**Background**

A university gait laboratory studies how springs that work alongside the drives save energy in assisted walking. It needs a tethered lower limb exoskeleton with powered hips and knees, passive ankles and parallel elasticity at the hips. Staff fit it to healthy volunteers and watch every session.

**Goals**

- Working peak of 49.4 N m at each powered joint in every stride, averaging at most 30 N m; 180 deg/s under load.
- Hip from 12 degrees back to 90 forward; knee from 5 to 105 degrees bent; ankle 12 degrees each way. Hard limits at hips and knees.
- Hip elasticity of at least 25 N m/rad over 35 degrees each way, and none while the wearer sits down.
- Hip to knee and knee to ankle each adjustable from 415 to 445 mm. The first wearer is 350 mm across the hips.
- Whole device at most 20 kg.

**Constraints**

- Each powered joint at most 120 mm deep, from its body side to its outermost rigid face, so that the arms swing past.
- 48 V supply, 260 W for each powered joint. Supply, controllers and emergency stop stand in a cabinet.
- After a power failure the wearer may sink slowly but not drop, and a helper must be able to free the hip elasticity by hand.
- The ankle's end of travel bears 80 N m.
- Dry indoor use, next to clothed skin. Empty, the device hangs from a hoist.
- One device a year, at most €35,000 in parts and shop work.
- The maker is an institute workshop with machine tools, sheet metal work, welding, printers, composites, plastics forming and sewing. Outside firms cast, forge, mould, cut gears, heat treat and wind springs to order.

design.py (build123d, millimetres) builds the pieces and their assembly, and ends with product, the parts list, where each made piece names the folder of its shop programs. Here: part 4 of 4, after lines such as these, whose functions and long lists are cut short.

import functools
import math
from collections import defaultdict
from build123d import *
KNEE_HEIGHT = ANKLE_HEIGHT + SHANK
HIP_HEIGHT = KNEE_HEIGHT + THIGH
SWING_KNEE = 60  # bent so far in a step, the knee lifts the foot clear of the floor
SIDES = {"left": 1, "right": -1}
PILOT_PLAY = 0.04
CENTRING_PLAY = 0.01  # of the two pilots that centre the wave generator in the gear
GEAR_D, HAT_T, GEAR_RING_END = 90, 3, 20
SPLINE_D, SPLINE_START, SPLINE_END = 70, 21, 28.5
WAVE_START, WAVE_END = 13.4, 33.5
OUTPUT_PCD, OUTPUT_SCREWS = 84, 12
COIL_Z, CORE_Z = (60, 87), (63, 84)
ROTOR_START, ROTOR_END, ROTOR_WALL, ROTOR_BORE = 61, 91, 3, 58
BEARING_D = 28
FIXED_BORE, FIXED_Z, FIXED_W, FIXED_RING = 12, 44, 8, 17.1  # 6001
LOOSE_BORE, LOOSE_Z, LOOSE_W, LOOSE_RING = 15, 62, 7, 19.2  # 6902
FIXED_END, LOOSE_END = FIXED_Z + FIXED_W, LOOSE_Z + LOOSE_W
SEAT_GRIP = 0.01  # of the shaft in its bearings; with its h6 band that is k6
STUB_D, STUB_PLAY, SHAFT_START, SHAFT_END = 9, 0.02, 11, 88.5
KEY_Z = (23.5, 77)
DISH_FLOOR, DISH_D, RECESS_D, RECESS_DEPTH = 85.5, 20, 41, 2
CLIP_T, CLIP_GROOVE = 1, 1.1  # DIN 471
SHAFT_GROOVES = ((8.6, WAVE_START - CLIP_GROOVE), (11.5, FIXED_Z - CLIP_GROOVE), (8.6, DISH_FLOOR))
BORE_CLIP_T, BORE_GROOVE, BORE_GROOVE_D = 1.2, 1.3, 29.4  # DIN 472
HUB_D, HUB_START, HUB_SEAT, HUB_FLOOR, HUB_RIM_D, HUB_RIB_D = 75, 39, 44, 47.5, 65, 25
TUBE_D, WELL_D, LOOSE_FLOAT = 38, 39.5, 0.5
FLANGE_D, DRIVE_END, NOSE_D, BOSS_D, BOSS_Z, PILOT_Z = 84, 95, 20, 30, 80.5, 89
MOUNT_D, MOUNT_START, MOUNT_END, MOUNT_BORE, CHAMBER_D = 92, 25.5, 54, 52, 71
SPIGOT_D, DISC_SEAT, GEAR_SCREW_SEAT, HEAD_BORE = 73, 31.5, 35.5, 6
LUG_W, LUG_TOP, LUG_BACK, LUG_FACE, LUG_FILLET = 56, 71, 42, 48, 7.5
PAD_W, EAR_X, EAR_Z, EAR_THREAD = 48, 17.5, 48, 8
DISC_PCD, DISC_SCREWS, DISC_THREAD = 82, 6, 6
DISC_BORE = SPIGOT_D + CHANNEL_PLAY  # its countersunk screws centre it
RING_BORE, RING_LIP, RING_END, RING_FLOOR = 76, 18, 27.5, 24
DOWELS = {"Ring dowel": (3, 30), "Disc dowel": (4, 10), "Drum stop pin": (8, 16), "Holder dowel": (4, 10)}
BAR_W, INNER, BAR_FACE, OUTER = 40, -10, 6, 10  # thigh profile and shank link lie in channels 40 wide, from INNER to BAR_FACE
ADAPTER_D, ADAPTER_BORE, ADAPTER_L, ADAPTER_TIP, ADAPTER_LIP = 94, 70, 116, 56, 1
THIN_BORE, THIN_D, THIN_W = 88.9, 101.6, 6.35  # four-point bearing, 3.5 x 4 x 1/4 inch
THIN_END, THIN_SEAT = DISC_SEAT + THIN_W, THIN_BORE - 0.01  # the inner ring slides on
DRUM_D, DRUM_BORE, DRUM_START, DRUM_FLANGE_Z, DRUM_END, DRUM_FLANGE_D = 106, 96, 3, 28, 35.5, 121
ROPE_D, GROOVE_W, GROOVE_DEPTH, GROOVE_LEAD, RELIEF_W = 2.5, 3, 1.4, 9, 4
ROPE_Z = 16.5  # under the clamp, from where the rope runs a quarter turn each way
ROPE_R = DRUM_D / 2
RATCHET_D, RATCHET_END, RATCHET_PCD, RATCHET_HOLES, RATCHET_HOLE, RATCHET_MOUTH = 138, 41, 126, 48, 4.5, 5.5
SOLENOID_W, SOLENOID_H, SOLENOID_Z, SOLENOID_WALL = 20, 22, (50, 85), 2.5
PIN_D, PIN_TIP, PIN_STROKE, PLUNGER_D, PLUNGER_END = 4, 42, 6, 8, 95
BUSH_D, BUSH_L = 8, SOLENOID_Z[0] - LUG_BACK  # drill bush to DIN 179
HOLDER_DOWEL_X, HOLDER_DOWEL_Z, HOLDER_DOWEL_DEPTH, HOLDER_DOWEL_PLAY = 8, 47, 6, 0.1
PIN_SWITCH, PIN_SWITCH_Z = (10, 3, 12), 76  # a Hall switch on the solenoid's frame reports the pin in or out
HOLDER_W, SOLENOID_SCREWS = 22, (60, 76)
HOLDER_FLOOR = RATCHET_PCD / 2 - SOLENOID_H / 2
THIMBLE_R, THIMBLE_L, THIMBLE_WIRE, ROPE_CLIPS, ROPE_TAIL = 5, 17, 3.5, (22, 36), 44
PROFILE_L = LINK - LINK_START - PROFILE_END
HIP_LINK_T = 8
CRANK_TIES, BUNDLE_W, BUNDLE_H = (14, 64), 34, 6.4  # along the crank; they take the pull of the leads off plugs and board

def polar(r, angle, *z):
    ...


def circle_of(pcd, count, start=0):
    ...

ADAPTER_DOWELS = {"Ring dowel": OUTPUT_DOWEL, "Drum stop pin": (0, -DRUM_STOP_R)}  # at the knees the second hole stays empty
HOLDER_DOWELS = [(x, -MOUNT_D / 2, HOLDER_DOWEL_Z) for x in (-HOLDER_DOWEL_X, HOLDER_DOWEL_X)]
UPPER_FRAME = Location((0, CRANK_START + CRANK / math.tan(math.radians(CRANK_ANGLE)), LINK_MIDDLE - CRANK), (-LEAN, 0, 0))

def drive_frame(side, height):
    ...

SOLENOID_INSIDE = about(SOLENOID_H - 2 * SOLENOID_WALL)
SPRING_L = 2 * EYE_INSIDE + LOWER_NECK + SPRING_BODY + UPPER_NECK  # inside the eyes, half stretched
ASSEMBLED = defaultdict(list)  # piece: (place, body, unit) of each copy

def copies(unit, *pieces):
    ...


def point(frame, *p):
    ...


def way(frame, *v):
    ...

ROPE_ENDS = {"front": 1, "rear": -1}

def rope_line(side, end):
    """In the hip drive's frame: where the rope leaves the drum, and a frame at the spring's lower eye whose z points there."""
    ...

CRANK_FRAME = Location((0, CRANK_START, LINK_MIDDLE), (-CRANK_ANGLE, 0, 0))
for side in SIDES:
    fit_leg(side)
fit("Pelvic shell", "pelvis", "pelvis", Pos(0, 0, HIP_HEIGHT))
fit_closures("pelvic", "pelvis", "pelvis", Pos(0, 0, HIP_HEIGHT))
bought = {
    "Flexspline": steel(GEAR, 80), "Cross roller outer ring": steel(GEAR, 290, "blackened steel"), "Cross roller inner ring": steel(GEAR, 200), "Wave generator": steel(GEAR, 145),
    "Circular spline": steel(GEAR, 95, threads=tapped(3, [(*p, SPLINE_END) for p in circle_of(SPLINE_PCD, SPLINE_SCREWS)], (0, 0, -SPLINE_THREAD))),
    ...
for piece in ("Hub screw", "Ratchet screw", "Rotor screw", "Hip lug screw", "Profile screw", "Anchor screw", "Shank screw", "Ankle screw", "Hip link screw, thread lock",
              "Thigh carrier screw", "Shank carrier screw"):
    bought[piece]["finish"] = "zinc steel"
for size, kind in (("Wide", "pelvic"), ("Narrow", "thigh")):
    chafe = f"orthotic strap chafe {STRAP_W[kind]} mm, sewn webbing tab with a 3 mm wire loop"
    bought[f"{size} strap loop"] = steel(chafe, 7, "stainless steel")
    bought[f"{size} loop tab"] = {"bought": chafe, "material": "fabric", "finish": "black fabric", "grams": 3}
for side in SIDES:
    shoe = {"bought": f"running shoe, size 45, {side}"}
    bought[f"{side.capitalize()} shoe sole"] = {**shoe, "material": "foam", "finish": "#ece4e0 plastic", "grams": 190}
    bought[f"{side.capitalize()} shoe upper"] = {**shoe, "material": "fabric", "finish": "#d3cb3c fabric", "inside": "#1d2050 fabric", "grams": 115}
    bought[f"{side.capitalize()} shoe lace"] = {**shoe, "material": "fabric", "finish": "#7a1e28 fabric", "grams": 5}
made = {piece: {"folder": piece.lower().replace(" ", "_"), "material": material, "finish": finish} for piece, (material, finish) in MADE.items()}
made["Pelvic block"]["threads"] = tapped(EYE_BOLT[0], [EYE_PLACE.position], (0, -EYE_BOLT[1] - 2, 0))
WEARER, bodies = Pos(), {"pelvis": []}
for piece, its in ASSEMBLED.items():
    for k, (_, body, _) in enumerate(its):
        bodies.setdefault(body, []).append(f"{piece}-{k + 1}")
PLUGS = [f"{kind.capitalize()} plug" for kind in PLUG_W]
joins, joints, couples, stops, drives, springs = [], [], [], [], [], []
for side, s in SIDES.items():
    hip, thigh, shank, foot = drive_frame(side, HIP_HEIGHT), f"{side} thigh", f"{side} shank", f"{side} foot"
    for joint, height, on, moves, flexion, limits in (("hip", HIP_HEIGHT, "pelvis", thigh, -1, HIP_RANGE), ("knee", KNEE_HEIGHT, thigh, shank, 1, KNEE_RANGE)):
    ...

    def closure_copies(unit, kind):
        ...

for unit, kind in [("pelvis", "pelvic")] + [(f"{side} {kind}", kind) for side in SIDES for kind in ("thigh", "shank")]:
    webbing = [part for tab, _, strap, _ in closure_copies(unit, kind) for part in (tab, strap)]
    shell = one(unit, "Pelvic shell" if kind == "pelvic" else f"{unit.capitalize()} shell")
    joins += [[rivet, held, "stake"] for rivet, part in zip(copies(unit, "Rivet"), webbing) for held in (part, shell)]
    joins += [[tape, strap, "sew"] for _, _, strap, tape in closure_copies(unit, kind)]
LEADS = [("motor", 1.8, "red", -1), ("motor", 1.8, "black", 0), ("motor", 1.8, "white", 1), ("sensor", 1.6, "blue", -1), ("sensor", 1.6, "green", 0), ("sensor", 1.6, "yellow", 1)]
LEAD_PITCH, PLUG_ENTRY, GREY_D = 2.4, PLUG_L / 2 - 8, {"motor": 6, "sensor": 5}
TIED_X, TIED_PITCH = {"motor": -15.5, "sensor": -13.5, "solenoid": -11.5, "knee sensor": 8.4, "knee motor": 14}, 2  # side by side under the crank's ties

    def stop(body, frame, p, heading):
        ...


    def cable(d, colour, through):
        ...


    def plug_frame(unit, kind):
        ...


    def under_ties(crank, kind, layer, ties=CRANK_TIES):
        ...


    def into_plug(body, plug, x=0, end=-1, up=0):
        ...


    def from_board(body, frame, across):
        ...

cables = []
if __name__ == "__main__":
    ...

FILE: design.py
    for side, s in SIDES.items():
        hip, knee, thigh, top = drive_frame(side, HIP_HEIGHT), drive_frame(side, KNEE_HEIGHT), f"{side} thigh", f"{side} pelvis"
        upper, crank = hip * UPPER_FRAME, hip * CRANK_FRAME
        for k, (kind, d, colour, pole) in enumerate(LEADS):
            across = (2.5 - k) * LEAD_PITCH
            cables.append(cable(d, colour, [*from_board("pelvis", hip, across), stop("pelvis", hip, (-54 - across, 46 - across / 2, 58), (0.3, 1, 0.2)), *under_ties(crank, kind, pole),
                                            stop("pelvis", upper, (TIED_X[kind], 22, HIP_LINK_T / 2 + 4 + pole * TIED_PITCH), (0, 1, 0)), *into_plug("pelvis", plug_frame(top, kind), pole * LEAD_PITCH)]))
            # a knee's leads leave forward on the left leg; on the right they leave backward and come round over the lug
            over = [] if side == "left" else [stop(thigh, knee, (-46 - across, 50 + across, 60), (0.6, 0.7, 0.3)), stop(thigh, knee, (0, 62 + across, 64), (1, 0, 0))]
            bow = stop(thigh, knee, (-68, 36, 24 + across), (0.2, 0.3, -1)) if side == "left" else stop(thigh, knee, (50, 48 + across / 2, 28 + across), (0, -0.1, -1))
            cables.append(cable(d, colour, [*from_board(thigh, knee, across), *over, bow, *into_plug(thigh, plug_frame(thigh, kind), pole * LEAD_PITCH)]))
        for k, (kind, d) in enumerate(GREY_D.items()):  # loose loops past the hip
            out, far_end = 18 * k, f"knee {kind}"
            cables.append(cable(d, "#b9b6b0", [*[[b, p, [-c for c in v]] for b, p, v in into_plug(thigh, plug_frame(thigh, kind), end=1)[::-1]],
                                               stop(thigh, hip, (-s * (55 + out / 2), -285, 76 + out), (-s * 0.45, 1, 0.25)), stop(thigh, hip, (-s * (115 + out), -70, 95 + out), (0, 1, 0.1)),
                                               stop("pelvis", hip, (-s * (50 + out / 2), 90, 76 + out / 2), (s * 0.55, 0.6, -0.6)), *under_ties(crank, far_end, 0, CRANK_TIES[1:]),
                                               stop("pelvis", upper, (TIED_X[far_end] + 2, 28, HIP_LINK_T / 2 + 4.5), (0, 1, 0)), *into_plug("pelvis", plug_frame(top, far_end))]))
        coil, switch = (SOLENOID_INSIDE[1], -RATCHET_PCD / 2, PIN_SWITCH_Z), (PIN_SWITCH[0] / 2, -(RATCHET_PCD + SOLENOID_H + PIN_SWITCH[1]) / 2, PIN_SWITCH_Z)
        for k, (colour, (x0, y0, z0), x, up) in enumerate((("red", coil, -1, -1), ("blue", coil, 1, -1), ("black", switch, 0, 1))):
            cables.append(cable(1.5, colour, [stop("pelvis", hip, (x0, y0 - x, z0), (1, 0, 0)), stop("pelvis", hip, (60 + 2 * k, -10, 66), (0, 1, -0.1)),
                                              stop("pelvis", hip, (24 + 2 * k, 66 + k, 68), (-1, 0.45, 0)), *under_ties(crank, "solenoid", k - 1),
                                              stop("pelvis", upper, (TIED_X["solenoid"] + 2, 45, HIP_LINK_T / 2 + 6.5 + 2 * k), (0.1, 1, 0)),
                                              *into_plug("pelvis", plug_frame(top, "solenoid"), x, up=up)]))
        for end, e in ROPE_ENDS.items():  # steel wire rope, from the clamp on the drum to its eye
            (leaves, line), rope, hand = rope_line(side, end), f"{side} {end} rope", -s * e
            on_drum = [stop(f"{side} drum", hip, polar(ROPE_R, 90 - hand * a, ROPE_Z + hand * GROOVE_LEAD * a / 360), polar(math.pi * DRUM_D, 90 - hand * (a + 90), hand * GROOVE_LEAD))
                       for a in (0, 15, 30, 45)]
            eye = stop(rope, hip * line, (0, 0, SPRING_L + ROPE_TAIL), (0, 0, -1))
            cables.append({"d": ROPE_D, "finish": "stainless steel", "through": [*on_drum, [thigh, point(hip, *leaves), eye[2]], eye]})

    # ------------------------------------------------------------ order of assembly
    def put(names, frame=None, direction=(0, 0, 1), travel=40):
        return {"put": list(names), "from": way(frame, *direction), "travel": travel} if frame else {"put": list(names)}

    def group(name, steps, frame, direction=(0, 0, 1), travel=120):
        return [{"group": name, "steps": steps}, put([f"@{name}"], frame, direction, travel)]

    def each(unit, piece, travel=30, direction=(0, 0, 1)):
        """One step a copy, each along its own axis."""
        return [put([f"{piece}-{k + 1}"], place, direction, travel) for k, (place, _, its) in enumerate(ASSEMBLED[piece]) if its == unit]

    INWARD, UP, DOWN = (0, 0, -1), (0, 1, 0), (0, -1, 0)

    def drive_steps(side, joint, frame):
        unit = f"{side} {joint}"
        add = lambda pieces, direction=(0, 0, 1), travel=40: put(copies(unit, *pieces.split(", ")), frame, direction, travel)
        first = lambda pieces: put(copies(unit, *pieces.split(", ")))
        clips = copies(unit, "End circlip")
        drum = [first("Cable drum"), add("Drum bearing inner ring, Drum bearing outer ring"), add("Ratchet disc"), add("Ratchet screw"), add("Rope clamp", UP), add("Rope clamp screw", UP)]
        mount = [first(f"{joint.capitalize()} mount"), *([add("Holder dowel", DOWN), *group(f"{unit} drum", drum, frame, INWARD)] if joint == "hip" else []),
                 add("Disc dowel", INWARD), add("Stop disc", INWARD), add("Stop disc screw", INWARD)]
        motor = [first("Bearing hub"), add("Fixed bearing inner ring, Fixed bearing outer ring", INWARD), add("Bore circlip", INWARD),
                 *group(f"{unit} shaft", [first("Motor shaft"), add("Shaft key", (1, 0, 0), 10)], frame), add("Shaft circlip", INWARD),
                 add("Floating bearing inner ring, Floating bearing outer ring"), add("Stator, Stator winding, Hall board", travel=50), add("Stator screw", INWARD),
                 add("Wave generator", INWARD), put(clips[:1], frame, INWARD),
                 *group(f"{unit} bell", [first("Rotor flange"), add("Rotor", INWARD), add("Rotor screw", INWARD)], frame), put(clips[1:], frame)]
        clutch = [first("Solenoid holder"), add("Pin bush"), add("Solenoid frame, Solenoid coil, Solenoid plunger, Solenoid spring, Solenoid pin switch", travel=60),
                  add("Solenoid screw", UP), {"put": copies(unit, "Pull ring"), "in_place": "opened"}]
        adapter = [first("Leg adapter"), add("Ring dowel"), *([add("Drum stop pin")] if joint == "hip" else [])]
        return [first("Circular spline, Cross roller inner ring, Cross roller outer ring, Flexspline"), add("Output seal", INWARD), *group(f"{unit} adapter", adapter, frame, INWARD),
                add("Stop ring"), add("Output screw", INWARD), add("Adapter cover", INWARD), add("Spline seal"), *group(f"{unit} mount", mount, frame), add("Gear screw"),
                *group(f"{unit} motor", motor, frame), *each(unit, "Hub screw"),
                *([*group(f"{unit} clutch", clutch, frame, DOWN), add("Holder screw", DOWN)] if joint == "hip" else [])]

    def strap_steps(unit, kind, shell):
        steps = [put(copies(unit, shell))]
        tabs = each(unit, f"{'Wide' if kind == 'pelvic' else 'Narrow'} loop tab", direction=UP)
        for step, (tab, loop, strap, tape) in zip(tabs, closure_copies(unit, kind)):
            steps += [{**step, "put": [tab, loop]}, *[{"put": [band], "in_place": "threaded"} for band in (strap, tape)]]
        return steps + each(unit, "Rivet")

    def shell_steps(side, kind, frame):
        unit = f"{side} {kind}"
        shell = [*strap_steps(unit, kind, f"{side.capitalize()} {kind} shell"), put(copies(unit, "Shell sleeve"), frame)]
        return [put(copies(unit, "Shell carrier"), frame), put(copies(unit, f"{kind.capitalize()} carrier screw"), frame), *group(f"{unit} shell", shell, frame, INWARD, 200),
                {"put": copies(unit, "Backing plate"), "path": [[12 * c for c in way(frame, *INWARD)], [0, 0, 130]]}, put(copies(unit, "Shell screw"), frame)]

    def plug_steps(unit, *ties):
        return [step for plug in PLUGS for step in each(unit, plug)] + [{"put": copies(unit, *ties), "in_place": "tied"}]

    def leg_steps(side):
        hip, knee, thigh, shank, foot, top = drive_frame(side, HIP_HEIGHT), drive_frame(side, KNEE_HEIGHT), f"{side} thigh", f"{side} shank", f"{side} foot", f"{side} pelvis"
        add = lambda unit, piece, direction=(0, 0, 1), travel=40: put(copies(unit, piece), hip, direction, travel)
        cap = lambda joint: [add(f"{side} {joint}", f"{joint.capitalize()} rotor cap", travel=60), *each(f"{side} {joint}", "Cap screw")]
        anchor = [put(copies(thigh, "Spring anchor"))]
        for rope in (f"{side} {end} rope" for end in ROPE_ENDS):
            anchor += [*each(rope, "Tension spring"), add(rope, "Clevis pin", INWARD, 50), *each(rope, "R-clip", direction=DOWN),
                       *[{"put": [part], "in_place": "threaded"} for part in copies(rope, "Rope eye", "Rope clip")]]
        shoe = copies(foot, *[f"{side.capitalize()} shoe {part}" for part in ("sole", "upper", "lace")])
        ankle = [put(copies(foot, "Ankle joint", "Ankle stirrup")), add(foot, f"{side.capitalize()} foot plate", INWARD, 100), add(foot, "Foot plate screw", UP), {"put": shoe, "in_place": "tied"}]
        lower = [put(copies(shank, "Shank link")), add(shank, "Ankle clamp"), add(shank, "Ankle spacer", INWARD), *group(foot, ankle, hip, INWARD), add(shank, "Ankle screw"),
                 add(shank, "Nut block", INWARD), add(shank, "Carrier filler", INWARD), *shell_steps(side, "shank", knee)]
        knee_drive = [*drive_steps(side, "knee", knee), add(thigh, "Knee bracket"), add(thigh, "Knee lug screw"), *cap("knee")]
        return [put(copies(thigh, "Thigh profile")), add(thigh, "Slot nut", UP, PROFILE_L + 20), *shell_steps(side, "thigh", hip),
                *group(f"{side} hip drive", drive_steps(side, "hip", hip), hip), *group(f"{side} knee drive", knee_drive, hip), add(thigh, "Profile screw"),
                *group(f"{side} springs", anchor, hip), add(thigh, "Anchor screw"), *each(thigh, "Tie mount"), *each(thigh, "Tie mount screw"), *plug_steps(thigh, "Knee cable tie"),
                *group(shank, lower, hip, INWARD), add(shank, "Shank screw"),
                add(top, "Hip link"), add(top, "Lug washer"), add(top, "Hip lug screw"), *cap("hip")]

    order = strap_steps("pelvis", "pelvic", "Pelvic shell")
    for side in SIDES:
        top, upper = f"{side} pelvis", drive_frame(side, HIP_HEIGHT) * UPPER_FRAME
        order += [{"put": copies(top, "Pelvic plate"), "path": [[15 * c for c in way(upper, *INWARD)], [*[15 * c for c in way(upper, *INWARD)[:2]], 150]]}, put(copies(top, "Rivet"), upper), put(copies(top, "Block sleeve"), upper),
                  put(copies(top, "Pelvic block"), upper), put(copies(top, "Block screw"), upper, INWARD), put(copies(top, "Eye bolt"), upper, UP)]
    for side in SIDES:
        top, upper = f"{side} pelvis", drive_frame(side, HIP_HEIGHT) * UPPER_FRAME
        order += [*group(f"{side} leg", leg_steps(side), upper, travel=200), put(copies(top, "Link washer"), upper), put(copies(top, "Hip link screw, thread lock"), upper), *plug_steps(top, "Hip cable tie", "Crank cable tie")]

    def pose(left, right, locked=True):
        move = {}
        for side, (hip_angle, knee_angle, ankle_angle) in (("left", left), ("right", right)):
            move.update({f"{side} hip": hip_angle, f"{side} knee": knee_angle, f"{side} ankle": ankle_angle, f"{side} drum": -hip_angle * locked})
        return move

    STAND, SWING, STRIKE, PUSH, SIT = (0, 5, 5), (28, SWING_KNEE, 10), (26, 5, 0), (-12, 8, 10), (85, 88, 3)
    clutches = lambda stroke: {"move": {f"{side} clutch": stroke for side in SIDES}, "seconds": 0.2}
    steps = [(SWING, STAND), (STRIKE, PUSH), (STAND, SWING), (PUSH, STRIKE), (SWING, STAND), (STAND, STAND)]

    # ------------------------------------------------------------ the turned pilots that centre gear, bearings and motor, and what lines up the clutch
    def pilots(seat, *fits, more=(), position=0.02):
        features = [{"at": list(polar(d / 2, 75, z)), "size": size, **({"position": position} if k else {})} for k, (d, z, size) in enumerate(fits)]
        return {"general": "ISO 2768-mK", "datums": [list(polar(seat[0] / 2, 75, seat[1])), features[0]["at"]], "features": [*features, *more]}

    def faces(place, *spots):
        """Shoulders and groove walls, each by a diameter on it and its z."""
        return [{"at": list(polar(d / 2, 75, z)), "place": place} for d, z in spots]

    def dowel_seats(piece, spots, play=0, position=0.04):
        return [{"at": list(p), "d": DOWELS[piece][0] + play, "size": "H7", "position": position} for p in spots]

    hub_z, thin_z = HUB_SEAT + 2, DISC_SEAT + THIN_W / 2
    gear_fits = (CHAMBER_D + 2, HUB_SEAT), (HUB_D, hub_z, "H6"), (SPLINE_D, SPLINE_END - 1, "H6")
    guide, stub = [0, -RATCHET_PCD / 2, LUG_BACK + BUSH_L / 2], STUB_D - STUB_PLAY
    # each circlip has 0.1 of end play as drawn, and at most three faces of 0.03 in its stack; grooves to DIN 471 and DIN 472
    STACK = 0.03
    shaft_grooves = [{"at": list(polar(d / 2, 75, z + CLIP_GROOVE / 2)), "size": "h10"} for d, z in SHAFT_GROOVES]
    shaft_faces = faces(STACK, *[(d + 0.2, z + CLIP_GROOVE * (z > LOOSE_END)) for d, z in SHAFT_GROOVES], (STUB_D + 1, WAVE_END), (FIXED_BORE, LOOSE_END))
    hub_groove = [{"at": list(polar(BORE_GROOVE_D / 2, 75, FIXED_Z - BORE_GROOVE / 2)), "size": "H12"}, *faces(STACK, (BEARING_D + 1, FIXED_Z - BORE_GROOVE), (BEARING_D - 1, FIXED_END))]
    tolerances = {
        "Knee mount": pilots(*gear_fits),
        "Hip mount": pilots(*gear_fits, more=[{"at": list(polar(THIN_SEAT / 2, 75, thin_z)), "size": "h6", "position": 0.04}, {"at": [0, -MOUNT_D / 2, EAR_Z], "place": 0.04},
                                              *dowel_seats("Holder dowel", [(x, y + 2, z) for x, y, z in HOLDER_DOWELS])]),
        "Bearing hub": pilots((CHAMBER_D + 2, HUB_SEAT), (HUB_D - CENTRING_PLAY, hub_z, "js6"), (BEARING_D, FIXED_Z + FIXED_W / 2, "H7"), (BEARING_D, LOOSE_Z + LOOSE_W / 2, "H7"),
                              (TUBE_D - PILOT_PLAY, CORE_Z[0] + 2, "js7"), more=hub_groove),
        "Motor shaft": pilots((FIXED_BORE + 1, FIXED_END), (FIXED_BORE + SEAT_GRIP, FIXED_Z + FIXED_W / 2, "h6"), (LOOSE_BORE + SEAT_GRIP, LOOSE_Z + LOOSE_W / 2, "h6"),
                              *[(stub, z, "js6") for z in KEY_Z], more=[*shaft_grooves, *shaft_faces], position=0.025),
        "Rotor flange": pilots((FIXED_BORE, LOOSE_END), (STUB_D, KEY_Z[1], "H7"), (ROTOR_BORE - PILOT_PLAY, ROTOR_END - 1, "js7"),
                               more=faces(STACK, (DISH_D - 4, DISH_FLOOR), (FLANGE_D - 4, ROTOR_END)), position=0.03),
        "Leg adapter": pilots((OUTPUT_PCD, 0), (GEAR_D + PILOT_PLAY, ADAPTER_LIP / 2, "H7"),
                              more=[seat for dowel, p in ADAPTER_DOWELS.items() for seat in dowel_seats(dowel, [(*p, INNER / 2)], position=0.1)]),
        "Stop ring": pilots((OUTPUT_PCD, GEAR_RING_END), (GEAR_D + PILOT_PLAY, GEAR_RING_END - 1, "H7"), more=faces(0.1, (OUTPUT_PCD, RING_END))),
        "Stop disc": pilots((DISC_PCD, DISC_SEAT), (DISC_BORE, SPLINE_END + 1, "H9"), more=faces(0.1, (DISC_PCD, SPLINE_END))),
        "Cable drum": pilots((DRUM_BORE + 2, DISC_SEAT), (THIN_D, DISC_SEAT + 2, "JS6")),
        "Ratchet disc": pilots((DRUM_BORE + 2, THIN_END), (THIN_D + PILOT_PLAY, THIN_END - 1, "JS7"),
                               more=[{"at": [*p, DRUM_END + 2], "d": RATCHET_HOLE, "position": 0.1} for p in circle_of(RATCHET_PCD, RATCHET_HOLES)]),
        "Solenoid holder": {"general": "ISO 2768-mK", "datums": [[0, -MOUNT_D / 2, EAR_Z], [0, -HOLDER_FLOOR, LUG_BACK]],
                            "features": [{"at": guide, "d": BUSH_D, "size": "H7", "position": 0.1}, {"at": [0, -HOLDER_FLOOR, sum(SOLENOID_SCREWS) / 2], "place": 0.05},
                                         *dowel_seats("Holder dowel", [(x, y - 2, z) for x, y, z in HOLDER_DOWELS], HOLDER_DOWEL_PLAY)]},
    }

    product = {
        "name": "L2Exo-PE lower limb exoskeleton with parallel elasticity",
        "yearly": 1,  # a research prototype
        "pieces": {**made, **bought},
        "bodies": bodies,
        "joins": joins,
        "joints": joints,
        "stops": stops,
        "couples": couples,
        "springs": springs,
        "drives": drives,
        "cables": cables,
        "order": order,
        "tolerances": tolerances,
        "balances": True,  # it walks, but the wearer keeps the balance; empty, it hangs from its eye bolts
        "show": [{"move": pose(STAND, STAND), "seconds": 0.3}, clutches(PIN_STROKE), *[{"move": pose(*legs), "seconds": 0.7} for legs in steps], clutches(0),
                 {"move": pose(SIT, SIT, False), "seconds": 1.2}, {"move": pose(STAND, STAND, False), "seconds": 1.2}],
        "spec": {"grams": 20000, "volts": 48, "watts": 4 * 260, "loads": [{"joint": drive["joint"], "newton_metres": 49.4} for drive in drives]},
    }
